We sell science kits for children aged eight and up through toy shops and schools, and we want a solar powered tank robot that the child builds.
It has to move visibly on sunlight alone, because a kit without batteries is simpler to ship and has no running cost.

1. The child builds it by hand, without tools, soldering or liquid glue, and can take it apart and rebuild it.
2. It runs directly from sunlight, with no battery. The supply is 2 V and 0.09 W in full sun (1000 W/m2).
3. In full sun it covers at least 200 mm a minute on a smooth table.
4. It still gets going with 700 W/m2 on the solar panel.
5. The panel can be aimed by hand through at least 10 degrees, and stays where it is put.
6. It survives a 20 N finger press straight down on the panel.
7. It stays within 80 mm long, 80 mm wide and 60 mm high at every point of its movement, to suit our display case.
8. It weighs no more than 45 g.
9. It survives a fall from a 0.7 m table onto a wooden floor. Pieces may come off but must not break.
10. It has a character: eyes, two arms and two hands. These need not move under power.
11. It is used indoors, and outdoors in dry weather.
12. We expect to sell 100,000 kits a year. The factory cost aim is 4 US dollars a kit, with panel and drive included.

The designer's answer:

**What 0.09 W can lift**

Everything follows from the power. A bought 30 x 30 mm epoxy panel gives 2 V and 45 mA in full sun, and about 50 mA shorted. A larger panel would ease the drive, but panel and motor are the dearest bought parts, so the 4 dollar aim keeps the panel small and I put the effort into gearing. The motor is a coreless 6 x 12 mm type. It gives about 1.4 mN m per ampere above a no-load 20 mA, so 0.035 mN m at 45 mA and 10,500 rpm.

A tank suggests belts on wheels. A belt tight enough to stay on might pull 1 N a strand, or 2 N on each of four axles. Friction then costs 4 x 2 N x 0.2 x 1.9 mm = 3.0 mN m. At 700 W/m2 only about 3.6 mN m is left at those axles, and rubber needs its own tools. I choose rigid tracks, one moulding a side, each carried on two cranks. The tracks lift the body, carry it forward and set it on its belly, then swing forward through the air.

Both sides work in phase. In opposite phase the robot would stand on one sole about 30 mm to the side of its weight, and tip.

The belly lies 9.9 mm under the shaft and the soles 13 mm under the crank pins. With a throw of 5 mm, one turn gains 2 x √(5² − 3.1²) = 7.8 mm. A throw of 4 mm gains only 5.0 mm, or 169 mm a minute at the same crank speed, which is too slow. A throw of 8 mm raises the lifting torque by 60% and would need about 760 W/m2 at 45 g. So 5 mm it is.

**Gearing folded onto two pins**

I budget 35 g, with 31.5 g lifted. That is 0.31 N x 5 mm = 1.5 mN m at the cranks, or 1.1 at the output shaft, and I allow 1.5 with friction. The inner train is 28/9 x (25/9)³ x 30/9 = 222:1. At an estimated 55% efficiency it gives 0.035 x 222 x 0.55 = 4.27 mN m, which I rate at 4.2. Leaving out one 25/9 stage gives about 1.7 mN m, below the 1.9 that a 45 g robot needs. Adding one cuts the speed to about 95 mm a minute. A worm at perhaps 25% efficiency would need about 900 W/m2 at 45 g.

In a row, motor and gears would take 63 mm before walls, hands and lead outlet. I fold them instead. The crown gear and third gear share one steel pin, and the second and fourth gears share another 8.5 mm away. The three stepped gears are identical, so one mould shape serves three places. The motor lies along the body with its tail at the neck, where the leads come in; the price is a crown gear as the first stage.

Outside the body, a middle gear of 10 teeth drives two crank gears of 14 on each side. Both cranks are driven, so a track cannot stick at dead centre. The cranks turn at 34 rpm.

**A finger on the panel**

The panel's middle is 2.0 mm ahead of the shaft. With the cranks at the bottom, the front pair takes 60% of 20 N, or 6.0 N each. The force acts in the track's middle, 32 mm from the seam; the pin's seat is centred at 12.5 mm. So 6.0 x 19.5 = 117 N mm on a solid 3.8 mm acetal pin, which is 22 MPa. A push near a front corner can put almost 15 N on one pin, about 53 MPa, which is close to yield. With the cranks level, the driving teeth add about 13 N at a lever of nearly 7 mm, or 16 MPa more, and the pin may yield.

The gears suffer in that position too: 20 N x 5 mm x 10/14 = 71 N mm at the shaft, or 9.5 N at the output gear's teeth. One tooth of the nine-tooth pinion, 0.67 mm thick at its root and loaded at its tip, would see 6 x 9.5 x 1.3 / (1.6 x 0.67²) = 103 MPa. A slow push should run the train backwards and settle the body on its belly. A quick stab may not give it time. A slipping clutch between output gear and hexagon shaft has to go in and be tried before release, at the cost of more pieces but not of drive, as it turns with the shaft until it slips: level cranks then give way and the belly takes the push, which spares teeth and axle pins alike. Its slip torque is still to be worked out, above what the stalled motor gives and below what the pinion teeth bear.

**Joints a child can make**

Screws need a driver, so the mouldings plug or snap together, and the panel is stuck down on foam. A plain press fit would need closer moulding than the 0.1 mm I can count on. Most round sockets therefore clear their peg by 0.3 mm, and three small ribs, 0.2 mm tight, crush as the peg enters. At 8 N a millimetre, 3 ribs x 2 mm x 8 x 0.23 friction is about 11 N a peg, and roughly 35 N to close the shells. Tracks snap over split pins whose barbs have sloped backs, so they pull off again.

At 100,000 a year all 40 plastic pieces, in 24 shapes, are injection moulded. Shells, tracks, arms and trim are ABS, because polystyrene is more likely to crack in a fall. Gears and pins are acetal, for low friction, and so is the hinge link, for the spring in its jaw. Shells, tracks and arms are drawn sideways, so their bores need no slides. The axle pins and snap pins lie in the parting face for the same reason. Bought parts are the panel, the motor and two standard 1.5 mm steel pins. A pinion tight enough to drive can't be pulled off its shaft by hand, so the motor is bought with its acetal pinion pressed on, as one part.

**Head and leads**

The panel sits on foam pads in a tray, over a hinge bar almost exactly under its middle, so the head nearly balances. A clip with a spring jaw grips the bar with about 2.5 N mm. Two rails under the tray ride on the hinge lugs, which take a downward push off the clip. The tray tilts 14.5 degrees until its rear edge meets the body.

Motor and panel come soldered together by two 0.8 mm leads. Nothing is threaded: the leads lie in an open slot in the tray, loop behind it, and are gripped in a 0.65 mm slot in the neck. The wheel on the neck has a slit that takes them sideways. There is no switch; shade stops the robot.

**Building it**

The right shell holds everything while the child works. Steel pins go in first, then crown gear, right middle gear, head, motor, stepped gears and hexagon shaft. The left shell closes the box and the left middle gear follows. Cranks go on with their arrows to the rear, which sets each pair in phase, and the two sides to within a tooth, then pins, tracks and arms. Front block, cover and neck wheel come last. Teeth, journals and pivots get silicone grease, but the two steel pins get only light oil, since grease there would brake the fast crown gear.

**Check against the brief**

The model doesn't yet have the slipping clutch or the tray's catches with plain foam.

- Hand building: to be tested with children. Rebuilding: missed for the panel, which stays stuck in its tray; the rest is to be tested. Before release, catches on the tray, whose reach and spring are still to be worked out and tried, must hold the panel down on plain foam instead of sticky foam, as the link's hooks need that gap, which makes the tray's mould dearer. At the moulding limits a peg may need 17 N, so the shells could need about 50 N.
- Sunlight only, 2 V and 0.09 W: met.
- 200 mm a minute: 7.8 mm x 33.7 rpm = 263 mm a minute on paper; slip is to be tested.
- Start at 700 W/m2: lifting needs 29 mA, or about 580 W/m2, and about 630 at 45 g. To be tested. Run dry it needs about 690, or about 770 at 45 g, which misses. So grease and light oil must come in the kit, and the building guide must show where each goes.
- Aiming: met, 14.5 degrees. Holding friction is to be tested.
- 20 N press: missed on paper for a quick press with the cranks level, where pinion teeth may yield, and at a corner an axle pin too. With the cranks down, the corner press is to be tested.
- Size: met, at about 68 x 72 mm, and 50 mm high at the top of a step with the panel tilted.
- Mass: 35 g is an estimate, to be weighed.
- Fall: to be tested.
- Eyes, arms and hands: met. The hands turn in 60 degree steps, but only four of the six positions are usable; in the other two the hand fouls the front crank, which stops the arm from being pushed on.
- Dry indoor and outdoor use: to be tested; no joint is sealed against grit.
- 100,000 a year: the processes suit it.
- Cost: not costed. The small panel, repeated gears, rigid tracks and lack of screws serve it.

The crown stage is the most delicate mesh. Its contact ratio is 1.22, and falls to 1.07 if the gear rocks on its pin, so the first mouldings need checking there.

design.py (build123d, millimetres) builds the pieces and their assembly, and ends with product, the parts list, where each made piece names the folder of its shop programs. Its other words: bodies: what moves as one, the first standing still; joins: how the copies of a body hold; joints: a tree, each at 0 in the pose drawn; holds_by: the pair that keeps a setting, or hand, or load; stops: copies that meet at the end of a range; loops: pins that close a linkage; couples: gears, screws, belts and cables; rolls: how it runs on the floor; cables: drawn only; order: each copy with the way it comes from, and how far; show: about six seconds of the product at work; along: threaded on before the wire is fixed; yearly: how many are made in a year; spec: the ratings, loads, sizes and flows of such a product; drives: what moves each axis; balances: it walks, flies, swims or balances. Part 1 of 2:

FILE: design.py
"""Solar tank robot: one panel, one motor, and two rigid tracks that shuffle on four cranks."""

import functools
import math

from build123d import *

# Side pieces are drawn as seen from the robot's left: X to the rear, Y up, Z out from the seam.

# Fits and moulding. Mouldings hold 0.1. Every socket clears its peg, and only its ribs grip:
# crushed flat they press with 8 N a millimetre, so that a peg goes in and out with about 11 N (6 to 17 at the limits).
PEG_PLAY, HEX_PLAY = 0.3, 0.2  # play between the ribs of a round and of a hexagonal socket
CRUSH, PRESS, RIB_STEP_L = 0.2, 0.06, 0.5  # interference over the ribs' crests, and over the step that leads up to them
PRESS_SHARE = 0.015  # of a thin peg's size, where that makes a lower step
CRUSH_RIBS, CRUSH_ANGLE, GRIP_L = 3, 60, 2
SLIP = 0.05  # play of a part that is only located
SEAT = 0.1  # play of a plain seat that bears a load
RUN = 0.2  # play of moulded pivots
FLOAT = 0.15  # end float at each face
LEAD_IN = 0.3
DRAFT, RIB_DRAFT, RIB_T = 1, 0.6, 1
PEG_D, PLUG_L, SEAT_L = 3, 3.1, 2.9
HEX_AF = 3.6
GATE_R, GATE_PAD_D, GATE_PAD_H = 3.8, 1.4, 0.2  # a gear is gated on its web, where nothing runs

# Cranks and outer gears. Their teeth are shifted for centres of 10: contact ratio 1.32, and 1.13 with all play taken up
AXLE_Z, CRANK_SPAN, THROW = 13, 20, 5
OUTER_MODULE = 0.8
MIDDLE_TEETH, MIDDLE_THICK, MIDDLE_TIP_R, MIDDLE_ROOT_R = 10, 1.45, 5.1, 3.15  # thickness of a tooth on its reference circle
CRANK_TEETH, CRANK_THICK, CRANK_TIP_R, CRANK_ROOT_R = 14, 1.25, 6.6, 4.65
FLANGE_R, FLANGE_Y, FLANGE_T, MIDDLE_FACE_Y = 5.2, 16, 1.2, 20.7
HUB_D, HUB_Y, JOURNAL_Y, THRUST_FACE_D = 6, 11, 11.5, 7.6
SHAFT_FLOAT = 0.3  # at each side, with all three gears pressed home; covers the six lengths of the stack
CRANK_BACK_Y, DISC_Y, DISC_T, DISC_R = 17.8, 21.2, 1.4, 6.5
CRANK_BOSS_D, CRANK_BOSS_Y, HEAD_ROOM_D = 6.1, 27.6, 4.9
GUSSET_T, GUSSET_H, GUSSET_TOE, GUSSET_RAMP = 1.1, 3.6, 0.3, (2.7, 5.5)
MARK_L, MARK_W, MARK_H, MARK_R = 1.6, 1.4, 0.2, 4.3
THRUST_D, THRUST_T = 8.2, 2.7

# Snap pin, axle pin and arm peg
COLLAR_D, COLLAR_T, LAND_D = 5.8, 1.5, 5.6
PIVOT_D, SHANK_L = 4, 5.4
BARB_H, BARB_W, BARB_NOSE, HEAD_L = 0.4, 3, 0.6, 1.3
SPLIT_W, SPLIT_L = 1.3, 6.4
AXLE_PIN_TURN, TRACK_PIN_TURNS = 100, (125, 25)
SNAP_PLUG_L, AXLE_SEAT_L, AXLE_TIP_L = 5, 4.6, 2.2
ARM_STUD_D, ARM_PEG_CORE_D = 3.4, 1.6

# Body
HALF_W, WALL, SHELL_DRAFT, EDGE_R, SEAM_BEVEL = 14.5, 1.4, 1.5, 0.5, 0.2
NOSE, NOSE_R = (-0.8, 17.9), 13.8
TOP_SLOPE, TOP_L = 10, 22.6
REAR_LEAN, REAR_L, CORNER_R = 30, 15.3, 0.5
UNDER_SLOPE, CHIN_LEAN = 41, 23
BELLY_Z, BELLY_R = 3.5, 3
PAD_D, PAD_H, MIDDLE_PAD_D = 6.8, 0.3, 10.2
SOCKET_D, SOCKET_FLOOR, AXLE_BOSS_D, JOURNAL_BOSS_D = 5.2, 1.2, 6, 8.4
SHOULDER, SHOULDER_SPAN, SHOULDER_FALL = (3, 27.6), 8.6, 12
PORT, PORT_D, PORT_L, PORT_RING_D = (16.6, 29.8), 2, 6, 4
LOW_POSTS, POST_D, PEG_POST_D, POST_PEG_D = [(-8, 6.8), (16.1, 17.6)], 4.8, 3.4, 2.6
TIE_L, TIE_SHARE = 1.9, 0.9  # webs to the wall: length at the rear axle's boss, and width as a share of a low post's
NECK_DROP, NECK_D, NECK_H, NECK_WALL, CROSS_L, CROSS_W = 10.7, 9, 4, 1.2, 6.2, 2
HINGE, LUG_R, LUG_BASE, LUG_GAP, LUG_T = (-1.9, 34.6), 2.7, 6.4, 4.4, 2.2
LUG_DIMPLE_D, LUG_DIMPLE_L = 2.8, 1.2
BAR_D, WINDOW_L, TOE_RIB_H = 3.2, 9.5, 1.4
# Relief on the top: height, and edge as (from the nose's crest, from the seam); each runs in to the seam
RELIEF = [
    (0.5, [(15.4, 6), (19.8, 11.8), (19.9, 10.2), (20.3, 10.4), (22.2, 12.6)]),  # chevron
    (0.8, [(11.5, 3.6), (12, 4.2), (16.5, 4.2), (17, 3.6)]),  # plate
    (0.8, [(19, 6.6), (22.1, 6.6)]),  # rear step
]
VENT_FROM, VENT_PITCH, VENT_COUNT, VENT_W, VENT_H, VENT_SPAN = 11.1, 0.6, 4, 0.3, 0.2, (5, 9.9)
# Panel lines on the sides
LINE_W, LINE_DEPTH, GILL_PITCH = 0.45, 0.25, 0.8
SIDE_LINES = [((13.6, 30.2), 194, 5.1), ((8.8, 29.1), 260, 2), ((22.9, 27), 221, 4.5), ((25.4, 22.2), 221, 0.9)]  # start, direction, length
GILLS = [((19.9, 28.7), 4, 3.2), ((-5.5, 18.8), 3, 2)]  # first end, count, length
HATCH, HATCH_W, HATCH_L = (22.5, 26.5), 4.5, 5

# Inner gearing, 222:1; places along the pins are measured from the seam
# Spur stages: contact ratio 1.34; 1.19 with the play of both bores taken up, and 1.02 at 0.1 more. Tips clear the roots by 0.2.
MODULE, PINION_TEETH, WHEEL_TEETH, OUTPUT_TEETH = 0.5, 9, 25, 30
PINION_FORM, WHEEL_FORM = (0.88, 0.65, 0.65, 0), (0.55, 0.45, 0.85, 20)  # tooth thickness, addendum, dedendum, flare of the root
PIN_D, PIN_LENGTHS, PIN_STARTS, PIN_BEVEL = 1.5, (20, 16), (-11.6, -5), 0.15  # ISO 2338 pins 1.5 x 20 and 1.5 x 16
PIN_BOSS_D = 3.6
SECOND_PIN_ANGLE, FIRST_PIN_ANGLE = 123, 19  # from the output shaft, and from the second pin
GEAR_HUB_D, GEAR_HUB_L, WHEEL_T, PINION_L = 3.4, 0.3, 1.2, 3.4
SECOND_FROM, THIRD_FROM, OUTPUT_FROM, OUTPUT_T = -2.1, 0.4, 5.8, 1.6
SHAFT_HALF, SHAFT_COLLAR_D, SHAFT_COLLAR_T = 20.3, 4.8, 0.8
# Crown stage, drawn where its tooth force holds it, against the right shell's boss: contact ratio 1.22, and 1.07 when it rocks on its long hub
CROWN_MODULE, MOTOR_TEETH, CROWN_TEETH, MOTOR_FORM = 0.4, 9, 28, (0.6, 0.42, 0.6, 8)  # the pinion's teeth are thinned for backlash, as the crown cannot back away
CROWN_FROM, CROWN_DISC_T, CROWN_R, CROWN_TOOTH_SPAN = -9, 1, 6.05, (5.25, 6)
CROWN_ADDENDUM, CROWN_TOOTH_H, CROWN_TOOTH_ROOT, CROWN_TOOTH_TIP = 0.25, 1.05, 0.8, 0.2

# Coreless motor 6 x 12 and its cradle in the right shell, measured along its level axis from the first gear pin
MOTOR_D, MOTOR_L, MOTOR_EDGE_R, MOTOR_FROM, MOTOR_Y = 6, 12, 0.4, 7.6, 2.2
BUSH_D, BUSH_L, MOTOR_SHAFT_D, MOTOR_SHAFT_L, MOTOR_SHAFT_IN, SHAFT_BEVEL = 2.2, 0.9, 0.8, 3.5, 9, 0.1
MOTOR_PINION_L, PINION_BORE_L, TAG_SIZE, TAG_Y = 2.9, 2.1, 0.6, 0.45
PINION_BORE = 0.75  # the trade's bore for a 0.8 shaft, from a ground core pin: 0.03 to 0.07 tight
BUSH_RIB_AT, BUSH_RIB_W, SADDLE_AT, SADDLE_W, SPINE_L, TAIL_GAP = 7, 6, 13.7, 10, 8.4, 1.6

# Track, about its front pivot
TRACK_W, TRACK_WEB, TRACK_RIM = 4.8, 1.3, 1.15
TRACK_NOSE_X, TRACK_TAIL_X, TRACK_END_R, TRACK_BEND_R, TRACK_SLOPE = -7.9, 30.3, 3, 3.5, 51
TREAD_COUNT, TREAD_H, TREAD_TOP, TREAD_ROOT, TREAD_L, TREAD_PHASE = 48, 0.5, 1.2, 1.6, 4.3, 0.7
OPENING_NOSE, OPENING_TAIL, OPENING_END_R, OPENING_BEND_R = (-1.8, -5), (25.7, -7.6), 1.5, 2
TRACK_BOSS_D, STUD_D, STUD_H = 6.2, 2, 1.6
TAB_SIZE, TAB_AT, TAB_H = (3.4, 3.2), (-6.3, 0.8), 0.5
BADGE_SIZE, BADGE_X, BADGE_BEVEL, BADGE_STEM, BADGE_H = (4.4, 2.6), 10.2, 0.6, (3, 1.1), 1.2

# Arm and hand
WRIST, WRIST_D, WRIST_Y, WRIST_EDGE_R = (-17.5, 25.5), 9, (22, 27.4), 0.8
WRIST_MOUTH_D, WRIST_MOUTH_L, WRIST_SEAT_D, WRIST_SEAT_L = 4.5, 1.6, 7, 0.5
FOREARM_L, FOREARM_H, FOREARM_Y, FOREARM_EDGE_R = 22, 4, (22.3, 26), 0.2
CHANNEL_SPAN, CHANNEL_H, CHANNEL_DEPTH = (4.8, 16.7), 1.7, 2.4
SHOULDER_Y, SHOULDER_R, SLEEVE_D, SHOULDER_EDGE_R = (23, 26.5), (3.5, 3.9), (6.2, 7.2), 0.4
ARM_PARTING_Y = 24.5
HAND_Y, HAND_DIP, HAND_RISE, HAND_TIP, HEX_TURN = 19.7, 3.5, 5.4, -16.1, 10
TIP_D, BARREL_D = 1.6, 4.6
STEM_D = 3.1
TIP_L, MUZZLE_L, STEM_END, HAND_L = 1.4, 4.8, 9.6, 15.9
SLOT_W, POCKET_W, SLOT_PAST, POCKETS = 1, 2, 0.3, [(2.4, 3.7), (10.7, 14.8)]
STRUT_D, STRUT_L, STRUT_LEAN = 2.4, 5, 25
STRUT_WEB = 2.3  # backs the strut from cuff to barrel
KNUCKLE_D, KNUCKLE_Y, CUFF_D, CUFF_T, HEX_END_Y, HEX_CORE_D, HEX_CORE_L = 4.4, 17.9, 5.8, 1.1, 26.4, 1.9, 6

# Front block and louvred cover, about the block's face at the height of its side beads
FRONT, FRONT_LEAN = (-17, 13.2), 3.5
BLOCK_HALF, BLOCK_LOW, BLOCK_HIGH, BLOCK_BEVEL, BLOCK_WALL, BLOCK_L = 11.8, -3.7, 11.4, (3.2, 2), 1.2, 6
BEAD_D, BEAD_Y, BEAD_PROUD = 3, 11.3, 0.4
STUB_D, STUB_HEIGHTS, COVER_PEG_D, COVER_PEG_Y, COVER_PEG_L = 3.6, (0, 8), 2.4, 5, 2.2
COVER_HALF, COVER_LOW, COVER_HIGH, COVER_T, COVER_CORNER_R = 9.1, -3, 11.2, 1.5, 0.5
COVER_BEVEL, BROW_H, BROW_BEVEL = (1.5, 0.6), 0.9, 0.4
LOUVRE_COUNT, LOUVRE_PITCH, LOUVRE_W, LOUVRE_SPAN, LOUVRE_DEPTH, LOUVRE_DRAFT = 4, 2.8, 1.2, (0.1, 7.3), 0.55, 5

# Neck wheel
NECK_TEETH, NECK_THICK, NECK_WHEEL_R, NECK_ROOT_R, NECK_WHEEL_T, NECK_WHEEL_TURN = 28, 1.3, 12.1, 10.4, 2.7, -5
NECK_WEB, NECK_RIM = 1.3, 1.5
NECK_SLIT_W, NECK_SLIT_GAP = 1.1, 17  # lets the leads in sideways, at that tooth gap

# Head, about the middle of the tray's front top edge
HEAD, HEAD_RISE = (-18.3, 39.4), 5.5
TILT = 14.5  # until the tray's rear edge meets the body's rear step
TRAY_SIZE, TRAY_H, TRAY_RIM, TRAY_FLOOR, TRAY_CORNER_R = 33.3, 2.1, 1.1, 1, 0.4
LEAD_SLOT_W, LEAD_SLOT_X = 4, 23  # open to the rear, so that the wired panel is laid in without threading
KEEL_H, KEEL_END, BOSS_CORE, BOSS_CORE_DEPTH = 1.4, 31, (2.6, 2), 3
RAIL_Y, RAIL_T, RAIL_H, RAIL_SPAN = 3.5, 1.3, 2.5, (1.5, 22.5)
# Hinge link, about the cross bar
TOE_ANGLES = (112, 107)
LINK_R, LINK_FRONT, LINK_CHIN = 3.2, -9, [(-9, 0.6), (-7.2, -1.3)]
HOOK_X, HOOK_T, LIP_L, LIP_T = (-7.8, 1.7), 1.5, 1.2, 0.85
JAW_L, JAW_PAST, JAW_T, JAW_SLOPE, JAW_SLOT = 6.8, 0.6, (1.2, 0.8), 10, 0.8
PINCH, VEE_ANGLE = 0.14, 55  # the two flats opposite the jaw touch a circle that much smaller than the bar
JAW_BITE = 0.2  # the jaw is moulded that far into the bar's room
EYE_Y, EYE_DROP, EYE_D, EYE_BORE, EYE_L, EYE_BEVEL, EYE_MOUTH = 8.8, 3.5, 9.4, 4.3, 3.4, (1, 0.8), 0.4
CRADLE_L, CRADLE_T, EYE_STUB_L, BRIDGE_T, BRIDGE_H = 5.2, 1.1, 2.2, 1.2, 3.4
PANEL_SIZE, PANEL_T, DOME_FLAT, DOME_R = 30, 2.75, 24.8, 6.5
CELL_SIZE, CELL_T, FINGER_COUNT, FINGER_PITCH, FINGER_W, BUS_W, GRID_T = (24.6, 22.4), 0.2, 13, 1.75, 0.12, 0.9, 0.03
FOAM_SIZE, FOAM_R, FOAM_T, FOAM_Y = (26, 6), 1, 1, 5.5  # over the rails, which bear a push on the panel
SOLDER_SIZE, SOLDER_T, SOLDER_X, SOLDER_Y = 1.4, 0.5, 25, 1.1

# Leads: the plane of each loop, and places on it with their headings
LEAD_D, LEAD_GRIP, LEAD_FUNNEL = 0.8, 0.65, 1.4
RED_Y, RED_LOOP = -0.6, [((22, 41.4), 0), ((26.9, 38), -60), ((28.6, 32.9), -78)]
BLACK_Y, BLACK_LOOP = 1.2, [((20.6, 43), 0), ((26.3, 39.8), -55), ((28.7, 33), -78)]


def tan(angle):
    return math.tan(math.radians(angle))


def polar(start, length, angle):
    return (start[0] + length * math.cos(math.radians(angle)), start[1] + length * math.sin(math.radians(angle)))


# Places worked out from the sizes
AXLE = (0, AXLE_Z)
CRANKS = [(-CRANK_SPAN / 2, AXLE_Z), (CRANK_SPAN / 2, AXLE_Z)]
SHOULDERS = [SHOULDER, polar(SHOULDER, SHOULDER_SPAN, -SHOULDER_FALL)]
SECOND_PIN = polar(AXLE, MODULE * (PINION_TEETH + OUTPUT_TEETH) / 2, SECOND_PIN_ANGLE)
FIRST_PIN = polar(SECOND_PIN, MODULE * (PINION_TEETH + WHEEL_TEETH) / 2, FIRST_PIN_ANGLE)
CREST = polar(NOSE, NOSE_R, 90 + TOP_SLOPE)
TOP_REAR = polar(CREST, TOP_L, TOP_SLOPE)
NECK = polar(TOP_REAR, NECK_DROP, REAR_LEAN - 90)
FLARE = HALF_W * tan(SHELL_DRAFT)
INNER_Y = HALF_W - WALL
PAD_Y = HALF_W + PAD_H
STEPPED_L = GEAR_HUB_L + WHEEL_T + PINION_L
FOURTH_FROM = SECOND_FROM + STEPPED_L + FLOAT
GEAR_BORE, SHANK_D, EYE_STUB_D, LINK_W = PIN_D + RUN, PIVOT_D - RUN, EYE_BORE - PEG_PLAY, LUG_GAP - RUN
CROWN_FLOOR = -MOTOR_Y - CROWN_MODULE * MOTOR_TEETH / 2 + CROWN_ADDENDUM - CROWN_TOOTH_H - CROWN_FROM
AXLE_BOSS_Y = PAD_Y - AXLE_SEAT_L - AXLE_TIP_L
HINGE_ON_HEAD = Vector(HINGE[0] - HEAD[0], HINGE[1] - HEAD[1]).rotate(Axis.Z, -HEAD_RISE)
LOW = (Align.CENTER, Align.CENTER, Align.MIN)
HIGH = (Align.CENTER, Align.CENTER, Align.MAX)


def level(z):
    return Plane.XY.offset(z)


def facing(point, angle):
    """A plane across the seam that looks along angle; its x lies in the seam, its y points out to the side."""
    return Plane(origin=point, x_dir=polar((0, 0), 1, angle + 90), z_dir=polar((0, 0), 1, angle))


def gear_outline(module, teeth, thick, tip_r, root_r, turn=0, flare=0):
    """Teeth of 20 degrees, the first on +X; each flank is an arc through three points of its involute, and runs straight below the base circle."""
    pitch_r = module * teeth / 2
    base_r = pitch_r * math.cos(math.radians(20))
    start_r = max(base_r, root_r)

    def involute(r):
        pressure = math.acos(min(base_r / r, 1))
        return math.tan(pressure) - pressure

    def flank(r, tooth, side):
        half = math.degrees(thick / 2 / pitch_r + involute(pitch_r) - involute(r) + max(start_r - r, 0) * tan(flare) / r)
        return polar((0, 0), r, turn + 360 * tooth / teeth + side * half)

    radii = (start_r, (start_r + tip_r) / 2, tip_r)
    with BuildSketch() as outline:
        with BuildLine():
            for tooth in range(teeth):
                for side in (-1, 1):
                    ThreePointArc(*(flank(r, tooth, side) for r in radii))
                    if root_r < start_r:
                        Line(flank(root_r, tooth, side), flank(start_r, tooth, side))
                Line(flank(tip_r, tooth, -1), flank(tip_r, tooth, 1))
                Line(flank(root_r, tooth, 1), flank(root_r, tooth + 1, -1))
        make_face()
    return outline.sketch


def inner_teeth(teeth, form, module=MODULE):
    thick, addendum, dedendum, flare = form
    r = module * teeth / 2
    return gear_outline(module, teeth, thick, r + addendum, r - dedendum, flare=flare)


def body_outline(grow=0):
    """The body's side face, or that outline grown all round."""
    tail = polar(TOP_REAR, REAR_L, REAR_LEAN - 90)
    chin = polar(NOSE, NOSE_R, 180 + CHIN_LEAN)
    belly_rear = (tail[0] - (tail[1] - BELLY_Z) / tan(UNDER_SLOPE), BELLY_Z)
    belly_front = (chin[0] + (chin[1] - BELLY_Z) * tan(CHIN_LEAN), BELLY_Z)
    with BuildSketch() as outline:
        with BuildLine():
            Polyline(chin, belly_front, belly_rear, tail, TOP_REAR, CREST)
            RadiusArc(CREST, chin, -NOSE_R)
        make_face()
        fillet(outline.vertices().group_by(Axis.Y)[0], BELLY_R)
        if grow > 0:
            fillet(outline.vertices().sort_by(Axis.X)[-2:], CORNER_R)
        if grow:
            offset(amount=grow, kind=Kind.INTERSECTION)
    return outline.sketch


def top_window():
    """The opening between the hinge lugs, which lets the mould reach their inner faces."""
    with BuildPart() as window:
        with BuildSketch():
            with Locations(Location(HINGE, TOP_SLOPE) * Pos(-LUG_BASE / 2, -LUG_R - WALL - EDGE_R)):
                Rectangle(WINDOW_L, 3 * LUG_R + WALL, align=(Align.MIN, Align.MIN))
        extrude(amount=LUG_GAP / 2, both=True)
    return window.part


def neck_room():
    """The hollow neck, where the leads lie slack, and the cross slot in its end. The slot's side arm grips both leads, well below the seam."""
    with BuildPart() as room:
        with BuildSketch(facing(NECK, REAR_LEAN).offset(NECK_H - NECK_WALL)):
            Circle(NECK_D / 2 - NECK_WALL)
        extrude(amount=-NECK_H - WALL / 2)
        with BuildSketch(facing(NECK, REAR_LEAN).offset(NECK_H - 2 * NECK_WALL)):
            Rectangle(CROSS_L, CROSS_W)
            Rectangle(LEAD_GRIP, CROSS_L)
            Polygon((-CROSS_W / 2, CROSS_W / 4), (CROSS_W / 2, CROSS_W / 4), (LEAD_GRIP / 2, LEAD_FUNNEL), (-LEAD_GRIP / 2, LEAD_FUNNEL), align=None)
        extrude(amount=2 * NECK_WALL + FLARE)
    return room.part


def panel_lines():
    with BuildSketch() as lines:
        strokes = list(SIDE_LINES)
        for first, count, length in GILLS:
            strokes += [(polar(first, k * GILL_PITCH, REAR_LEAN - 90), 180 + UNDER_SLOPE, length) for k in range(count)]
        for start, angle, length in strokes:
            with Locations(Location(start, angle)):
                Rectangle(length, LINE_W, align=(Align.MIN, Align.CENTER))
        corner = polar(HATCH, HATCH_W, REAR_LEAN - 90)
        Polygon(HATCH, polar(HATCH, HATCH_L, 180 + UNDER_SLOPE), polar(corner, HATCH_L, 180 + UNDER_SLOPE), corner, align=None)
        with Locations(PORT):
            Circle(PORT_RING_D / 2)
    return lines.sketch


def spigot(d, length):
    """A round peg along -Z, with a lead-in at its end z = 0."""
    with BuildPart() as peg:
        Cylinder(d / 2, length, align=HIGH)
        chamfer(peg.edges().sort_by(Axis.Z)[-1], LEAD_IN)
    return peg.part


def mouth(d, lead_in=LEAD_IN):
    """The lead-in of a bore that runs along +Z from z = 0."""
    with BuildPart() as cone:
        Cone(d / 2 + lead_in, d / 2 - lead_in, 2 * lead_in, align=LOW)
    return cone.part


def crush_ribs(across, count=CRUSH_RIBS, turn=0):
    """Sharp ribs round a peg of this size, which flattens their crests as it goes in."""
    with BuildSketch() as ribs:
        with PolarLocations((across - CRUSH) / 2, count, turn):
            Polygon((0, 0), *((2 * CRUSH, side * 2 * CRUSH * tan(CRUSH_ANGLE / 2)) for side in (-1, 1)), align=None)
    return ribs.sketch


def rib_lead(across, length):
    """Cuts the ribs back over the first length of a socket, where they only guide the peg, and leads up to their crests by a step."""
    guide_r, step_r, step_end = (across + SLIP) / 2, (across - min(PRESS, PRESS_SHARE * across)) / 2, length + RIB_STEP_L
    with BuildPart() as lead:
        with BuildSketch(Plane.XZ):
            Polygon((0, 0), (guide_r, 0), (guide_r, length - LEAD_IN / 2), (step_r, length), (step_r, step_end), (step_r - CRUSH / 2, step_end + CRUSH), (0, step_end + CRUSH), align=None)
        revolve(axis=Axis.Z)
    return lead.part


def socket(d, depth, turn=90, ribs=CRUSH_RIBS, grip=GRIP_L):
    """The room of a socket for a round peg, along +Z from its mouth at z = 0. The ribs grip over its last length."""
    with BuildPart() as room:
        with BuildSketch():
            Circle((d + PEG_PLAY) / 2)
            add(crush_ribs(d, ribs, turn), mode=Mode.SUBTRACT)
        extrude(amount=depth)
        add(rib_lead(d, depth - grip))
        add(mouth(d + PEG_PLAY, LEAD_IN - PEG_PLAY / 3))
    return room.part


def hexagon(across_flats, turn=0):
    with BuildSketch() as outline:
        RegularPolygon(across_flats / 2, 6, major_radius=False, rotation=turn)
    return outline.sketch


def hexagon_socket(depth, turn=0, grip=GRIP_L, draft=0):
    """The same for the kit's hexagon, with a rib on every other flat."""
    with BuildPart() as room:
        extrude(hexagon(HEX_AF + HEX_PLAY + 2 * depth * tan(draft), turn), depth, taper=draft)
        extrude(crush_ribs(HEX_AF, turn=turn + 30), depth, dir=(0, 0, 1), mode=Mode.SUBTRACT)
        add(rib_lead(HEX_AF, depth - grip))
    return room.part


def drafted_post(d, start):
    """A boss that hangs from the side wall and ends with diameter d at the height start."""
    length = INNER_Y - start
    with BuildPart() as post:
        with Locations((0, 0, start)):
            Cone(d / 2, d / 2 + length * tan(RIB_DRAFT), length, align=LOW)
    return post.part


def drafted_rib(length, start, thick=RIB_T):
    """A rib along X that hangs from the side wall, thick at its free edge at the height start."""
    height = INNER_Y - start
    grow = 2 * height * tan(RIB_DRAFT)
    with BuildPart() as rib:
        with BuildSketch():
            Rectangle(length + grow, thick + grow)
        extrude(amount=height, taper=RIB_DRAFT)
    return Pos(0, 0, INNER_Y) * Rot(180, 0, 0) * rib.part


def low_ties(d):
    """Webs that join the two low posts, of diameter d, fully to the wall, so that no slit is left for a fin of the mould."""
    with BuildPart() as ties:
        for post, way in zip(LOW_POSTS, ((180 + CHIN_LEAN + 270) / 2, UNDER_SLOPE - 90)):
            with Locations(Location(post, way) * Pos(d / 2, 0)):
                add(drafted_rib(d, 0, TIE_SHARE * d))
        extrude(body_outline(FLARE - WALL / 2), INNER_Y, taper=SHELL_DRAFT, mode=Mode.INTERSECT)
    return ties.part


@functools.cache
def shell_blank():
    """What both shells share, drawn as the left one."""
    top = Plane(origin=polar(CREST, FLARE, 90 + TOP_SLOPE), x_dir=polar((0, 0), 1, TOP_SLOPE), z_dir=(*polar((0, 0), 1, 90 + TOP_SLOPE), tan(SHELL_DRAFT)))
    with BuildPart() as shell:
        extrude(body_outline(FLARE), HALF_W, taper=SHELL_DRAFT)
        fillet(shell.edges().group_by(Axis.Z)[-1], EDGE_R)
        chamfer(shell.edges().group_by(Axis.Z)[0], SEAM_BEVEL)

        # Raised plate, chevron and vents on the top
        for height, points in RELIEF:
            with BuildSketch(top.offset(height)):
                Polygon((points[0][0], WALL), *((along, -out) for along, out in points), (points[-1][0], WALL), align=None)
            extrude(amount=-height - WALL / 2, dir=top.z_dir)
        with BuildSketch(top.offset(VENT_H)):
            with Locations(*((VENT_FROM + k * VENT_PITCH, -sum(VENT_SPAN) / 2) for k in range(VENT_COUNT))):
                Rectangle(VENT_W, VENT_SPAN[1] - VENT_SPAN[0])
        extrude(amount=-2 * VENT_H)

        # Neck, and the two stubs for the front block
        with Locations(facing(NECK, REAR_LEAN).offset(NECK_H)):
            add(spigot(NECK_D, NECK_H + WALL / 2))
        with Locations(*(facing(polar(FRONT, h, 90 - FRONT_LEAN), 180 - FRONT_LEAN).offset(-FLOAT) for h in STUB_HEIGHTS)):
            add(spigot(STUB_D, BLOCK_L))
        with Locations(facing(NECK, REAR_LEAN).offset(NECK_H) * Rot(-DRAFT, 0, 0)):
            Box(2 * NECK_D, 2 * NECK_D, 1, align=LOW, mode=Mode.SUBTRACT)
        split(bisect_by=Plane.XY)

        # Hinge lug, window and cross bar
        with BuildSketch(level(LUG_GAP / 2)):
            with Locations(Location(HINGE, TOP_SLOPE)):
                Circle(LUG_R)
                Polygon((-LUG_BASE / 2, -LUG_R - FLARE), (LUG_BASE / 2, -LUG_R - FLARE), (LUG_R, 0), (-LUG_R, 0), align=None)
        extrude(amount=LUG_T)
        extrude(body_outline(FLARE - WALL), INNER_Y, taper=SHELL_DRAFT, mode=Mode.SUBTRACT)
        add(top_window(), mode=Mode.SUBTRACT)
        with Locations(Pos(*HINGE) * Rot(180, 0, 0)):
            add(spigot(BAR_D, LUG_GAP / 2))
        with Locations((*HINGE, LUG_GAP / 2 + LUG_T)):
            Cylinder(LUG_DIMPLE_D / 2, LUG_DIMPLE_L, align=HIGH, mode=Mode.SUBTRACT)

        # Pads outside; bosses, the journal and the rib under the link's toe inside
        with BuildSketch(level(HALF_W)):
            with Locations(CRANKS[1], SHOULDERS[0]):
                Circle(PAD_D / 2)
            with Locations(CRANKS[0], SHOULDERS[1]):
                Circle(LAND_D / 2)
            with Locations(AXLE):
                Circle(MIDDLE_PAD_D / 2)
        extrude(amount=PAD_H)
        with Locations(*SHOULDERS):
            add(drafted_post(SOCKET_D, PAD_Y - PLUG_L - FLOAT - SOCKET_FLOOR))
        with Locations(*CRANKS):
            add(drafted_post(AXLE_BOSS_D, AXLE_BOSS_Y))
        with Locations(Location(CRANKS[1], UNDER_SLOPE - 90) * Pos(AXLE_BOSS_D / 2, 0)):
            add(drafted_rib(TIE_L, AXLE_BOSS_Y, PEG_D))
        with Locations(AXLE):
            add(drafted_post(JOURNAL_BOSS_D, JOURNAL_Y))
        with Locations(Location(NOSE, sum(TOE_ANGLES) / 2) * Pos(NOSE_R - WALL, 0)):
            add(drafted_rib(TOE_RIB_H + RIB_T / 2, SEAM_BEVEL))

        # Lead room, journal and panel lines
        add(neck_room(), mode=Mode.SUBTRACT)
        with Locations((*AXLE, PAD_Y)):
            CounterSinkHole((HUB_D + RUN) / 2, (HUB_D + RUN) / 2 + LEAD_IN, PAD_Y - JOURNAL_Y, 90)
        extrude(level(HALF_W) * panel_lines(), -LINE_DEPTH, dir=(0, 0, 1), mode=Mode.SUBTRACT)
    return shell.part


def side_holes():
    """The port, and the sockets of arm pegs and axle pins. An axle pin bears in a plain seat; the ribs behind that only keep it in."""
    seat_r = (SHANK_D + SLIP) / 2
    with BuildPart() as holes:
        with Locations((*PORT, HALF_W)):
            Cone(PORT_D / 2 - PORT_L * tan(DRAFT), PORT_D / 2, PORT_L, align=HIGH)
        with Locations(*(Pos(*p, PAD_Y) * Rot(180, 0, 0) for p in SHOULDERS)):
            add(socket(PEG_D, PLUG_L + FLOAT))
        with Locations(*(Pos(*p, PAD_Y) * Rot(180, 0, 0) for p in CRANKS)):
            Cone(seat_r + AXLE_SEAT_L * tan(RIB_DRAFT), seat_r, AXLE_SEAT_L, align=LOW)
            add(mouth(SHANK_D + SEAT))
            with Locations((0, 0, AXLE_SEAT_L - LEAD_IN)):
                add(socket(PEG_D, AXLE_TIP_L + LEAD_IN, turn=0))
    return holes.part


def motor_bed(d, start, length):
    """A trough for a part of the motor, open toward the seam; start is measured from the first gear pin."""
    with BuildPart() as bed:
        with BuildSketch(facing(FIRST_PIN, 0).offset(start)):
            with Locations((0, MOTOR_Y)):
                Circle(d / 2)
                Rectangle(d, MOTOR_Y, align=(Align.CENTER, Align.MAX))
        extrude(amount=length)
    return bed.part


def mirrored(part):
    with BuildPart() as other:
        mirror(part, about=Plane.XY)
    return other.part


def make_left_shell():
    """The lid of the gearbox: three pegs, funnels that find the gear pins, and a rib that keeps the motor down."""
    with BuildPart() as shell:
        add(shell_blank())
        for pin, stack_from, start, length in zip((FIRST_PIN, SECOND_PIN), (THIRD_FROM, FOURTH_FROM), PIN_STARTS, PIN_LENGTHS):
            boss_end = stack_from + STEPPED_L + FLOAT
            with Locations(pin):
                add(drafted_post(PIN_BOSS_D, boss_end))
            with Locations((*pin, boss_end)):
                Cylinder((PIN_D + SEAT) / 2, start + length + FLOAT - boss_end, align=LOW, mode=Mode.SUBTRACT)
                add(mouth(PIN_D + SEAT), mode=Mode.SUBTRACT)
        with Locations(Location(polar(FIRST_PIN, SADDLE_AT, 0), 90)):
            add(drafted_rib(SADDLE_W, MOTOR_D / 2 - MOTOR_Y + SLIP))
        with Locations(PORT):
            add(drafted_post(PORT_RING_D, 0))
        with Locations(*LOW_POSTS):
            add(drafted_post(PEG_POST_D, 0))
        add(low_ties(PEG_POST_D))
        with Locations(PORT, *LOW_POSTS):
            Cylinder(POST_PEG_D / 2, SEAT_L - FLOAT, align=HIGH)
        chamfer(shell.edges().group_by(Axis.Z)[0], LEAD_IN)
        add(side_holes(), mode=Mode.SUBTRACT)
    return shell.part


def make_right_shell():
    """Holds the gear pins, the motor and the leads by itself, so that nothing strays while the left shell goes on."""
    with BuildPart() as shell:
        add(shell_blank())
        for pin, boss_end, start in zip((FIRST_PIN, SECOND_PIN), (-CROWN_FROM, FLOAT - SECOND_FROM), PIN_STARTS):
            with Locations(pin):
                add(drafted_post(PIN_BOSS_D, boss_end))
            with Locations((*pin, boss_end)):
                add(socket(PIN_D, -start - boss_end), mode=Mode.SUBTRACT)
        with Locations(PORT, *LOW_POSTS):
            add(drafted_post(POST_D, 0))
        add(low_ties(POST_D))

        # Motor cradle: bush rib, saddle with a crush rib at each side, and spine with the tail stop
        for at, width in ((BUSH_RIB_AT, BUSH_RIB_W), (SADDLE_AT, SADDLE_W)):
            with Locations(Location(polar(FIRST_PIN, at, 0), 90)):
                add(drafted_rib(width, 0))
        with Locations(polar(FIRST_PIN, SADDLE_AT + SPINE_L / 2, 0)):
            add(drafted_rib(SPINE_L, MOTOR_Y + TAIL_GAP))
        add(motor_bed(MOTOR_D + SEAT, MOTOR_FROM - SLIP, MOTOR_L + FLOAT), mode=Mode.SUBTRACT)
        add(motor_bed(BUSH_D + SLIP, BUSH_RIB_AT - RIB_T, 2 * RIB_T), mode=Mode.SUBTRACT)
        extrude(Location((*polar(FIRST_PIN, SADDLE_AT, 0), LEAD_IN)) * crush_ribs(MOTOR_D, 2, 90), MOTOR_Y + MOTOR_D / 2, dir=(0, 0, 1))

        core_r = (POST_PEG_D - CRUSH - SLIP) / 2
        for post, depth in [(PORT, HALF_W - PORT_L - WALL)] + [(post, INNER_Y) for post in LOW_POSTS]:
            with Locations(post):
                add(socket(POST_PEG_D, SEAT_L), mode=Mode.SUBTRACT)
            with Locations((*post, SEAT_L)):
                Cone(core_r, core_r - (depth - SEAT_L) * tan(DRAFT), depth - SEAT_L, align=LOW, mode=Mode.SUBTRACT)
        add(side_holes(), mode=Mode.SUBTRACT)
    return mirrored(shell.part)


def make_motor():
    """Can, bush and solder tags; the shaft points to -Z."""
    with BuildPart() as motor:
        Cylinder(MOTOR_D / 2, MOTOR_L, align=LOW)
        fillet(motor.edges().sort_by(Axis.Z)[0], MOTOR_EDGE_R)
        Cylinder(BUSH_D / 2, BUSH_L, align=HIGH)
        Cylinder((MOTOR_SHAFT_D + SLIP) / 2, 2 * (MOTOR_SHAFT_IN + SLIP), mode=Mode.SUBTRACT)
        with Locations((0, TAG_Y, MOTOR_L), (0, -TAG_Y, MOTOR_L)):
            Box(TAG_SIZE, TAG_SIZE, TAG_SIZE / 2, align=LOW)
    return motor.part


def make_motor_shaft():
    with BuildPart() as shaft:
        with Locations((0, 0, -MOTOR_SHAFT_L)):
            Cylinder(MOTOR_SHAFT_D / 2, MOTOR_SHAFT_L + MOTOR_SHAFT_IN, align=LOW)
        chamfer(shaft.edges().sort_by(Axis.Z)[0], SHAFT_BEVEL)
    return shaft.part


def make_motor_pinion():
    """The shaft is pressed in to the floor of the blind bore, which keeps the pinion 0.3 off the bush rib."""
    with BuildPart() as pinion:
        extrude(inner_teeth(MOTOR_TEETH, MOTOR_FORM, CROWN_MODULE), MOTOR_PINION_L, dir=(0, 0, 1))
        with Locations((0, 0, MOTOR_PINION_L)):
            CounterSinkHole(PINION_BORE / 2, PINION_BORE / 2 + SHAFT_BEVEL, PINION_BORE_L, 40)
    return pinion.part


def make_crown_gear():
    back = CROWN_FLOOR - CROWN_DISC_T
    with BuildPart() as gear:
        Cone(GEAR_HUB_D / 2, GEAR_HUB_D / 2 + back * tan(DRAFT), back, align=LOW)
        with Locations((0, 0, back)):
            Cylinder(CROWN_R, CROWN_DISC_T, align=LOW)
        with BuildPart(mode=Mode.PRIVATE) as tooth:
            with BuildSketch(Plane.YZ.offset(CROWN_TOOTH_SPAN[0])):
                with Locations((0, CROWN_FLOOR)):
                    Polygon((-CROWN_TOOTH_ROOT / 2, 0), (CROWN_TOOTH_ROOT / 2, 0), (CROWN_TOOTH_TIP / 2, CROWN_TOOTH_H), (-CROWN_TOOTH_TIP / 2, CROWN_TOOTH_H), align=None)
            extrude(amount=CROWN_TOOTH_SPAN[1] - CROWN_TOOTH_SPAN[0])
        with PolarLocations(0, CROWN_TEETH):
            add(tooth.part)
        extrude(level(CROWN_FLOOR) * inner_teeth(PINION_TEETH, PINION_FORM), THIRD_FROM - FLOAT - CROWN_FROM - CROWN_FLOOR, dir=(0, 0, 1))
        Hole(GEAR_BORE / 2)
    return gear.part


def make_stepped_gear():
    with BuildPart() as gear:
        Cylinder(GEAR_HUB_D / 2, GEAR_HUB_L, align=LOW)
        extrude(level(GEAR_HUB_L) * inner_teeth(WHEEL_TEETH, WHEEL_FORM), WHEEL_T, dir=(0, 0, 1))
        extrude(level(GEAR_HUB_L + WHEEL_T) * inner_teeth(PINION_TEETH, PINION_FORM), PINION_L, dir=(0, 0, 1))
        Hole(GEAR_BORE / 2)
        with Locations((GATE_R, 0, GEAR_HUB_L)):
            Cylinder(GATE_PAD_D / 2, GATE_PAD_H, align=HIGH)
    return gear.part


def make_output_gear():
    length = HUB_Y - OUTPUT_FROM
    with BuildPart() as gear:
        extrude(inner_teeth(OUTPUT_TEETH, WHEEL_FORM), OUTPUT_T, dir=(0, 0, 1))
        Cone(HUB_D / 2 + length * tan(DRAFT), HUB_D / 2, length, align=LOW)
        with Locations(Pos(0, 0, length) * Rot(180, 0, 0)):
            add(hexagon_socket(length, grip=OUTPUT_T), mode=Mode.SUBTRACT)
    return gear.part


def make_hexagon_shaft():
    """The right middle gear and the output gear stop on its collars, and the left middle gear on the output gear's hub."""
    with BuildPart() as shaft:
        extrude(hexagon(HEX_AF), SHAFT_HALF, both=True)
        ends = shaft.edges().group_by(Axis.Z)
        chamfer(ends[0] + ends[-1], LEAD_IN)
        with Locations((0, 0, OUTPUT_FROM), (0, 0, SHAFT_COLLAR_T - HUB_Y)):
            Cylinder(SHAFT_COLLAR_D / 2, SHAFT_COLLAR_T, align=HIGH)
    return shaft.part


def make_middle_gear():
    with BuildPart() as gear:
        with Locations((0, 0, HUB_Y)):
            Cylinder(HUB_D / 2, FLANGE_Y - HUB_Y, align=LOW)
        chamfer(gear.edges().sort_by(Axis.Z)[0], LEAD_IN)
        with Locations((0, 0, FLANGE_Y)):
            Cylinder(THRUST_FACE_D / 2, FLANGE_Y - PAD_Y - SHAFT_FLOAT, align=HIGH)
            Cylinder(FLANGE_R, FLANGE_T, align=LOW)
        teeth = gear_outline(OUTER_MODULE, MIDDLE_TEETH, MIDDLE_THICK, MIDDLE_TIP_R, MIDDLE_ROOT_R, turn=90)
        extrude(level(FLANGE_Y + FLANGE_T) * teeth, MIDDLE_FACE_Y - FLANGE_Y - FLANGE_T, dir=(0, 0, 1))
        with Locations((0, 0, HUB_Y)):
            add(hexagon_socket(MIDDLE_FACE_Y - HUB_Y, draft=RIB_DRAFT), mode=Mode.SUBTRACT)
    return gear.part


def make_crank_gear():
    """The crank pin's boss lies on -X; the arrow opposite is the timing mark."""
    face, hub_from = DISC_Y + DISC_T, PAD_Y + FLOAT
    with BuildPart() as crank:
        with BuildSketch(level(face)):
            Circle(DISC_R)
            Circle(DISC_R - GUSSET_T, mode=Mode.SUBTRACT)
        extrude(amount=GUSSET_H)
        with BuildSketch(Plane.XZ):
            Polygon((-DISC_R, face), (-GUSSET_RAMP[0], face), (-GUSSET_RAMP[0], face + GUSSET_TOE), (-GUSSET_RAMP[1], face + GUSSET_H), (-DISC_R, face + GUSSET_H), align=None)
        extrude(amount=2 * DISC_R, both=True, mode=Mode.INTERSECT)
        with Locations((0, 0, DISC_Y)):
            Cylinder(DISC_R, DISC_T, align=LOW)
        with BuildSketch(level(DISC_Y)):
            with Locations((-THROW, 0)):
                Circle(CRANK_BOSS_D / 2)
        extrude(amount=CRANK_BOSS_Y - DISC_Y, taper=RIB_DRAFT)
        teeth = gear_outline(OUTER_MODULE, CRANK_TEETH, CRANK_THICK, CRANK_TIP_R, CRANK_ROOT_R)
        extrude(level(CRANK_BACK_Y) * teeth, DISC_Y - CRANK_BACK_Y, dir=(0, 0, 1))
        with Locations((0, 0, hub_from)):
            Cylinder(COLLAR_D / 2, CRANK_BACK_Y - hub_from, align=LOW)
        with BuildSketch(level(face)):
            Polygon((MARK_R, -MARK_W / 2), (MARK_R + MARK_L, 0), (MARK_R, MARK_W / 2), align=None)
        extrude(amount=MARK_H)
        Hole(PIVOT_D / 2, 2 * CRANK_BOSS_Y)
        with Locations((0, 0, face)):
            Cone(HEAD_ROOM_D / 2, HEAD_ROOM_D / 2 + (CRANK_BOSS_Y - face) * tan(DRAFT), CRANK_BOSS_Y - face, align=LOW, mode=Mode.SUBTRACT)
        with Locations(Pos(-THROW, 0, CRANK_BOSS_Y) * Rot(180, 0, 0)):
            add(socket(PEG_D, SNAP_PLUG_L + FLOAT, turn=180), mode=Mode.SUBTRACT)
    return crank.part


def make_thrust_ring():
    with BuildPart() as ring:
        Cylinder(THRUST_D / 2, THRUST_T, align=LOW)
        Hole((COLLAR_D + RUN) / 2)
    return ring.part


def pin_head(neck, back, slot_l):
    """Two barbs on a shank from z = 0, with a slot between them. Each barb is the shank's own circle, moved out, so its corners clear the hole with its crest."""
    r, end = SHANK_D / 2, neck + HEAD_L
    with BuildPart() as barb:
        with BuildSketch(Plane.XZ):
            Polygon((0, neck), (r - back, neck), (r, neck + back), (r, end - BARB_NOSE), (r - BARB_H - LEAD_IN / 2, end), (0, end), align=None)
        revolve(axis=Axis.Z)
        Box(2 * SHANK_D, BARB_W, 4 * end, mode=Mode.INTERSECT)
    with BuildPart() as head:
        Cylinder(r, end, align=LOW)
        chamfer(head.edges().sort_by(Axis.Z)[-1], LEAD_IN / 3)
        with Locations((BARB_H, 0), (-BARB_H, 0)):
            add(barb.part)
        with BuildSketch(Plane.XZ):
            with Locations((0, end)):
                SlotOverall(2 * slot_l, SPLIT_W, rotation=90)
        extrude(amount=SHANK_D, both=True, mode=Mode.SUBTRACT)
    return head.part


def make_snap_pin():
    """Plug to -Z, collar from z = 0, then the split shank. Its barbs have sloped backs; they must spring in 0.3, and can 0.55."""
    with BuildPart() as pin:
        Cylinder(COLLAR_D / 2, COLLAR_T, align=LOW)
        with Locations(Pos(0, 0, -SNAP_PLUG_L) * Rot(180, 0, 0)):
            add(spigot(PEG_D, SNAP_PLUG_L))
        with Locations((0, 0, COLLAR_T)):
            add(pin_head(SHANK_L, BARB_H, SPLIT_L))
    return pin.part


def make_axle_pin():
    """Solid under its slotted head. It goes in through the crank until its shoulder, z = 0, stops on the floor of the shell's seat."""
    with BuildPart() as pin:
        with Locations(Pos(0, 0, -AXLE_TIP_L) * Rot(180, 0, 0)):
            add(spigot(PEG_D, AXLE_TIP_L))
        add(pin_head(DISC_Y + DISC_T + FLOAT - PAD_Y + AXLE_SEAT_L, 0, HEAD_L))
    return pin.part


def make_arm_peg():
    end = COLLAR_T + PLUG_L
    with BuildPart() as peg:
        with BuildSketch(Plane.XZ):
            Polygon((0, -PLUG_L), (PEG_D / 2 - LEAD_IN, -PLUG_L), (PEG_D / 2, LEAD_IN - PLUG_L), (PEG_D / 2, 0), (COLLAR_D / 2, 0), (COLLAR_D / 2, COLLAR_T),
                    (ARM_STUD_D / 2, COLLAR_T), (ARM_STUD_D / 2, end - LEAD_IN), (ARM_STUD_D / 2 - LEAD_IN / 2, end), (ARM_PEG_CORE_D / 2, end), (ARM_PEG_CORE_D / 2 - PLUG_L * tan(DRAFT), COLLAR_T), (0, COLLAR_T), align=None)
        revolve(axis=Axis.Z)
    return peg.part


def track_outline(nose, tail, end_r, bend_r, grow=0):
    """A parallelogram round the centres of its high front end and its low rear end."""
    r, lean = end_r + grow, 1 / tan(TRACK_SLOPE)
    height, overhang = nose[1] - tail[1] + 2 * r, r / tan(TRACK_SLOPE / 2)
    front, rear = (nose[0] - overhang, nose[1] + r), (tail[0] + overhang, tail[1] - r)
    with BuildSketch() as outline:
        Polygon(front, (front[0] + height * lean, rear[1]), rear, (rear[0] - height * lean, front[1]), align=None)
        fillet(outline.vertices().sort_by(Axis.X)[1:3], bend_r + grow)
        corners = outline.vertices().sort_by(Axis.X)
        fillet([corners[0], corners[-1]], r)
    return outline.sketch


@functools.cache
def make_left_track():
    nose, tail = (TRACK_NOSE_X, 0), (TRACK_TAIL_X, TREAD_H + TRACK_END_R - AXLE_Z)
    band = (nose, tail, TRACK_END_R, TRACK_BEND_R)
    opening = (OPENING_NOSE, OPENING_TAIL, OPENING_END_R, OPENING_BEND_R)
    pivots, floor, land = [(0, 0), (CRANK_SPAN, 0)], TRACK_WEB / 2, SHANK_L - 2 * FLOAT - TRACK_W
    rim = track_outline(*band).wire()
    first = rim.param_at_point((TRACK_NOSE_X + TREAD_PHASE, TRACK_END_R, 0))
    treads = []
    for k in range(TREAD_COUNT):
        spot = (first + k / TREAD_COUNT) % 1
        along = rim.tangent_at(spot) * math.copysign(1, rim.tangent_at(first).X)
        treads.append(Location(rim.position_at(spot), math.degrees(math.atan2(along.Y, along.X))))
    with BuildPart() as core:
        extrude(level(-TRACK_W / 2) * track_outline(*opening), TRACK_W / 2, dir=(0, 0, 1), taper=DRAFT)
        with BuildSketch(level(-TRACK_W / 2)):
            add(track_outline(*band, grow=-TRACK_RIM))
            add(track_outline(*opening, grow=TRACK_RIM), mode=Mode.SUBTRACT)
            with Locations(*pivots):
                Circle(TRACK_BOSS_D / 2, mode=Mode.SUBTRACT)
        extrude(amount=TRACK_W / 2 - floor, taper=DRAFT)
        mirror(about=Plane.XY)
    with BuildPart() as track:
        extrude(track_outline(*band), TRACK_W / 2, both=True, taper=DRAFT)
        with BuildSketch():
            with Locations(*treads):
                Polygon((-TREAD_ROOT / 2, -TREAD_H), (TREAD_ROOT / 2, -TREAD_H), (TREAD_ROOT / 2, 0), (TREAD_TOP / 2, TREAD_H), (-TREAD_TOP / 2, TREAD_H), (-TREAD_ROOT / 2, 0), align=None)
        extrude(amount=TREAD_L / 2, both=True)
        add(core.part, mode=Mode.SUBTRACT)

        # Studs, tab and badge in the outer face
        with Locations((*nose, floor), (*tail, floor)):
            Cone(STUD_D / 2, STUD_D / 2 - STUD_H * tan(DRAFT), STUD_H, align=LOW)
        with Locations((*TAB_AT, floor)):
            Box(*TAB_SIZE, TAB_H, align=LOW)
        with BuildSketch(level(floor)) as badge:
            with Locations((BADGE_X, 0)):
                Rectangle(*BADGE_SIZE)
            chamfer(badge.vertices().group_by(Axis.X)[-1], BADGE_BEVEL)
            with Locations((BADGE_X - BADGE_SIZE[0] / 2, 0)):
                Rectangle(*BADGE_STEM, align=(Align.MAX, Align.CENTER))
        extrude(amount=BADGE_H, taper=DRAFT)

        # Pivots, with a land that runs on the pin's collar
        with Locations(*((*p, -TRACK_W / 2) for p in pivots)):
            Cylinder(LAND_D / 2, land, align=HIGH)
        with Locations(*((*p, -TRACK_W / 2 - land) for p in pivots)):
            add(mouth(PIVOT_D), mode=Mode.SUBTRACT)
        with Locations(*pivots):
            Hole(PIVOT_D / 2)
    return track.part


def make_right_track():
    return mirrored(make_left_track())

@functools.cache
def make_left_arm():
    parting, sleeve_from = level(ARM_PARTING_Y), PAD_Y + COLLAR_T
    with BuildSketch(parting) as wrist:
        with Locations(WRIST):
            Circle(WRIST_D / 2)
    with BuildSketch(parting) as forearm:
        with Locations(WRIST):
            Rectangle(FOREARM_L, FOREARM_H, align=(Align.MIN, Align.CENTER))
    with BuildSketch(parting) as plate:
        lean = math.degrees(math.asin((SHOULDER_R[1] - SHOULDER_R[0]) / SHOULDER_SPAN))
        (a, b), (c, d) = ([polar(p, r, side * (90 + lean) - SHOULDER_FALL) for side in (1, -1)] for p, r in zip(SHOULDERS, SHOULDER_R))
        with BuildLine():
            ThreePointArc(a, polar(SHOULDERS[0], -SHOULDER_R[0], -SHOULDER_FALL), b)
            Line(b, d)
            ThreePointArc(d, polar(SHOULDERS[1], SHOULDER_R[1], -SHOULDER_FALL), c)
            Line(c, a)
        make_face()
    with BuildPart() as arm:
        for outline, (inner, outer), edge_r in ((wrist, WRIST_Y, WRIST_EDGE_R), (plate, SHOULDER_Y, SHOULDER_EDGE_R), (forearm, FOREARM_Y, FOREARM_EDGE_R)):
            with BuildPart() as limb:
                extrude(outline.sketch, outer - ARM_PARTING_Y, dir=(0, 0, 1), taper=DRAFT)
                fillet(limb.edges().group_by(Axis.Z)[-1], edge_r)
                extrude(outline.sketch, ARM_PARTING_Y - inner, dir=(0, 0, -1), taper=DRAFT)
        for centre, d in zip(SHOULDERS, SLEEVE_D):
            with Locations((*centre, sleeve_from)):
                Cone(d / 2, d / 2 + (ARM_PARTING_Y - sleeve_from) * tan(DRAFT), ARM_PARTING_Y - sleeve_from, align=LOW)
        with BuildSketch(level(FOREARM_Y[0])):
            with Locations(polar(WRIST, sum(CHANNEL_SPAN) / 2, 0)):
                Rectangle(CHANNEL_SPAN[1] - CHANNEL_SPAN[0], CHANNEL_H)
        extrude(amount=CHANNEL_DEPTH, taper=DRAFT, mode=Mode.SUBTRACT)
        bore_r, mouth_l = (ARM_STUD_D + PEG_PLAY) / 2, SHOULDER_Y[1] - sleeve_from - SEAT_L
        with Locations(*((*p, sleeve_from + SEAT_L) for p in SHOULDERS)):
            Cone(bore_r, bore_r + mouth_l * tan(DRAFT), mouth_l, align=LOW, mode=Mode.SUBTRACT)
        with Locations(*((*p, sleeve_from) for p in SHOULDERS)):
            add(socket(ARM_STUD_D, SEAT_L, grip=GRIP_L - LEAD_IN), mode=Mode.SUBTRACT)
        with Locations((*WRIST, WRIST_Y[0])):
            add(hexagon_socket(WRIST_Y[1] - WRIST_Y[0], HEX_TURN, grip=2 * WRIST_MOUTH_L), mode=Mode.SUBTRACT)
        with Locations((*WRIST, WRIST_Y[1])):
            Cylinder(WRIST_MOUTH_D / 2, WRIST_MOUTH_L, align=HIGH, mode=Mode.SUBTRACT)
        with Locations((*WRIST, WRIST_Y[0])):
            Cylinder(WRIST_SEAT_D / 2, WRIST_SEAT_L, align=LOW, mode=Mode.SUBTRACT)
    return arm.part


def make_right_arm():
    return mirrored(make_left_arm())


@functools.cache
def make_left_hand():
    """About the wrist's axis, with the barrel along X."""
    barrel = Plane(origin=(HAND_TIP, HAND_RISE, HAND_Y))
    cuff_end = WRIST_Y[0] + WRIST_SEAT_L
    knuckle_l = cuff_end - CUFF_T - KNUCKLE_Y
    with BuildPart() as hand:
        with BuildSketch(barrel):
            Polygon((0, 0), (HAND_L, 0), (HAND_L, BARREL_D / 2), (STEM_END, BARREL_D / 2), (STEM_END, STEM_D / 2), (MUZZLE_L, STEM_D / 2),
                    (MUZZLE_L, BARREL_D / 2), (TIP_L, BARREL_D / 2), (0, TIP_D / 2), align=None)
        revolve(axis=Axis(barrel.origin, (1, 0, 0)))
        with Locations(facing((0, 0, HAND_Y), 90 + STRUT_LEAN)):
            Cylinder(STRUT_D / 2, STRUT_L, align=LOW)
        with BuildSketch(level(HAND_Y)):
            Rectangle(STRUT_WEB, STRUT_L, align=(Align.CENTER, Align.MIN), rotation=STRUT_LEAN)
        extrude(amount=cuff_end - CUFF_T - HAND_Y)
        with Locations((0, 0, cuff_end - CUFF_T)):
            Cone(KNUCKLE_D / 2 - knuckle_l * tan(DRAFT), KNUCKLE_D / 2, knuckle_l, align=HIGH)
            Cone(CUFF_D / 2, CUFF_D / 2 - CUFF_T * tan(DRAFT), CUFF_T, align=LOW)
        extrude(level(cuff_end) * hexagon(HEX_AF, HEX_TURN - HAND_DIP), HEX_END_Y - cuff_end)
        chamfer(hand.edges().group_by(Axis.Z)[-1], LEAD_IN / 2)
        with Locations((0, 0, HEX_END_Y)):
            Cone(HEX_CORE_D / 2 - HEX_CORE_L * tan(RIB_DRAFT), HEX_CORE_D / 2, HEX_CORE_L, align=HIGH, mode=Mode.SUBTRACT)
        with BuildSketch(barrel.offset(BARREL_D / 2)):
            for (start, end), width in [((POCKETS[0][0], POCKETS[1][1]), SLOT_W)] + [(pocket, POCKET_W) for pocket in POCKETS]:
                with Locations(((start + end) / 2, 0)):
                    Rectangle(end - start, width)
        extrude(amount=-BARREL_D / 2 - SLOT_PAST, taper=RIB_DRAFT, mode=Mode.SUBTRACT)
    return hand.part


def make_right_hand():
    return mirrored(make_left_hand())


def make_front_block():
    """Its face is z = 0 and looks to +Z; X runs across the robot. The rim follows the nose."""
    with BuildSketch() as outline:
        Polygon((-BLOCK_HALF, BLOCK_LOW), (BLOCK_HALF, BLOCK_LOW), (BLOCK_HALF, BLOCK_HIGH - BLOCK_BEVEL[1]), (BLOCK_HALF - BLOCK_BEVEL[0], BLOCK_HIGH),
                (BLOCK_BEVEL[0] - BLOCK_HALF, BLOCK_HIGH), (-BLOCK_HALF, BLOCK_HIGH - BLOCK_BEVEL[1]), align=None)
    stubs, pegs = [(0, h) for h in STUB_HEIGHTS], [(side * COVER_PEG_Y, 0) for side in (1, -1)]
    with BuildPart() as nose:
        extrude(body_outline(FLARE + SLIP), HALF_W, both=True, taper=SHELL_DRAFT)
    with BuildPart() as block:
        extrude(outline.sketch, BLOCK_L, dir=(0, 0, -1), taper=DRAFT)
        with Locations((BEAD_Y, 0), (-BEAD_Y, 0)):
            Cone(BEAD_D / 2 - BLOCK_L * tan(DRAFT), BEAD_D / 2, BLOCK_L, align=HIGH)
            Cylinder(BEAD_D / 2, BEAD_PROUD, align=LOW)
        with BuildSketch(level(-BLOCK_L)):
            offset(outline.sketch, -BLOCK_WALL, kind=Kind.INTERSECTION)
        extrude(amount=BLOCK_L - BLOCK_WALL, taper=DRAFT, mode=Mode.SUBTRACT)
        boss_r = (STUB_D + PEG_PLAY) / 2 + RIB_T
        with Locations(*stubs, *pegs):
            Cone(boss_r, boss_r + BLOCK_L * tan(DRAFT), BLOCK_L, align=HIGH)
        # A web joins the lower bosses fully to the wall
        Box(2 * COVER_PEG_Y, -BLOCK_LOW - BLOCK_WALL / 2, BLOCK_L, align=(Align.CENTER, Align.MAX, Align.MAX))
        with Locations(*((*p, -BLOCK_L) for p in stubs)):
            add(socket(STUB_D, BLOCK_L, turn=45, ribs=4, grip=GRIP_L - LEAD_IN), mode=Mode.SUBTRACT)
        with Locations(*(Pos(*p) * Rot(180, 0, 0) for p in pegs)):
            add(socket(COVER_PEG_D, BLOCK_L, grip=BLOCK_L - LEAD_IN), mode=Mode.SUBTRACT)
        add(front_place().inverse() * SIDE * nose.part, mode=Mode.SUBTRACT)
    return block.part


def make_louvred_cover():
    """Its back is z = 0, on the block's face."""
    middle, height = (COVER_LOW + COVER_HIGH) / 2, COVER_HIGH - COVER_LOW
    with BuildPart() as cover:
        with BuildSketch() as outline:
            with Locations((0, middle)):
                Rectangle(2 * COVER_HALF, height)
            fillet(outline.vertices().group_by(Axis.Y)[0], COVER_CORNER_R)
        extrude(amount=COVER_T, taper=DRAFT)
        chamfer(cover.edges().group_by(Axis.Z)[-1].sort_by(Axis.Y)[-1], BROW_BEVEL)
        with BuildSketch(Plane.XZ.offset(BROW_H - COVER_HIGH)):
            for side in (1, -1):
                Polygon((side * (COVER_HALF - COVER_BEVEL[0]), COVER_T), (side * COVER_HALF, COVER_T - COVER_BEVEL[1]), (side * COVER_HALF, COVER_T), align=None)
        extrude(amount=height, dir=(0, -1, 0), mode=Mode.SUBTRACT)
        with BuildSketch(level(COVER_T)):
            with Locations((0, sum(LOUVRE_SPAN) / 2)):
                with GridLocations(LOUVRE_PITCH, 0, LOUVRE_COUNT, 1):
                    Rectangle(LOUVRE_W, LOUVRE_SPAN[1] - LOUVRE_SPAN[0])
        extrude(amount=-LOUVRE_DEPTH, taper=LOUVRE_DRAFT, mode=Mode.SUBTRACT)
        with Locations((COVER_PEG_Y, 0), (-COVER_PEG_Y, 0)):
            Cylinder(COVER_PEG_D / 2, COVER_PEG_L, align=HIGH)
        chamfer(cover.edges().group_by(Axis.Z)[0], LEAD_IN)
    return cover.part


def make_neck_wheel():
    """Its outer face is z = 0; the hub stops on the body's rear face."""
    with BuildPart() as wheel:
        extrude(gear_outline(OUTER_MODULE, NECK_TEETH, NECK_THICK, NECK_WHEEL_R, NECK_ROOT_R), NECK_WHEEL_T, dir=(0, 0, -1))
        with BuildSketch(level(-NECK_WHEEL_T)):
            Circle(NECK_ROOT_R - NECK_RIM)
        extrude(amount=NECK_WHEEL_T - NECK_WEB, taper=DRAFT, mode=Mode.SUBTRACT)
        with BuildSketch():
            Circle(NECK_D / 2 + NECK_RIM)
        extrude(amount=FLARE - NECK_H, taper=DRAFT)
        with Locations((0, 0, FLARE - NECK_H)):
            add(socket(NECK_D, NECK_H - FLARE, turn=30, ribs=6, grip=GRIP_L - LEAD_IN), mode=Mode.SUBTRACT)
        with BuildSketch():
            with Locations(Rot(0, 0, 360 * (NECK_SLIT_GAP + 0.5) / NECK_TEETH)):
                Rectangle(NECK_WHEEL_R, NECK_SLIT_W, align=(Align.MIN, Align.CENTER))
        extrude(amount=-NECK_H, taper=-DRAFT, mode=Mode.SUBTRACT)
    return wheel.part
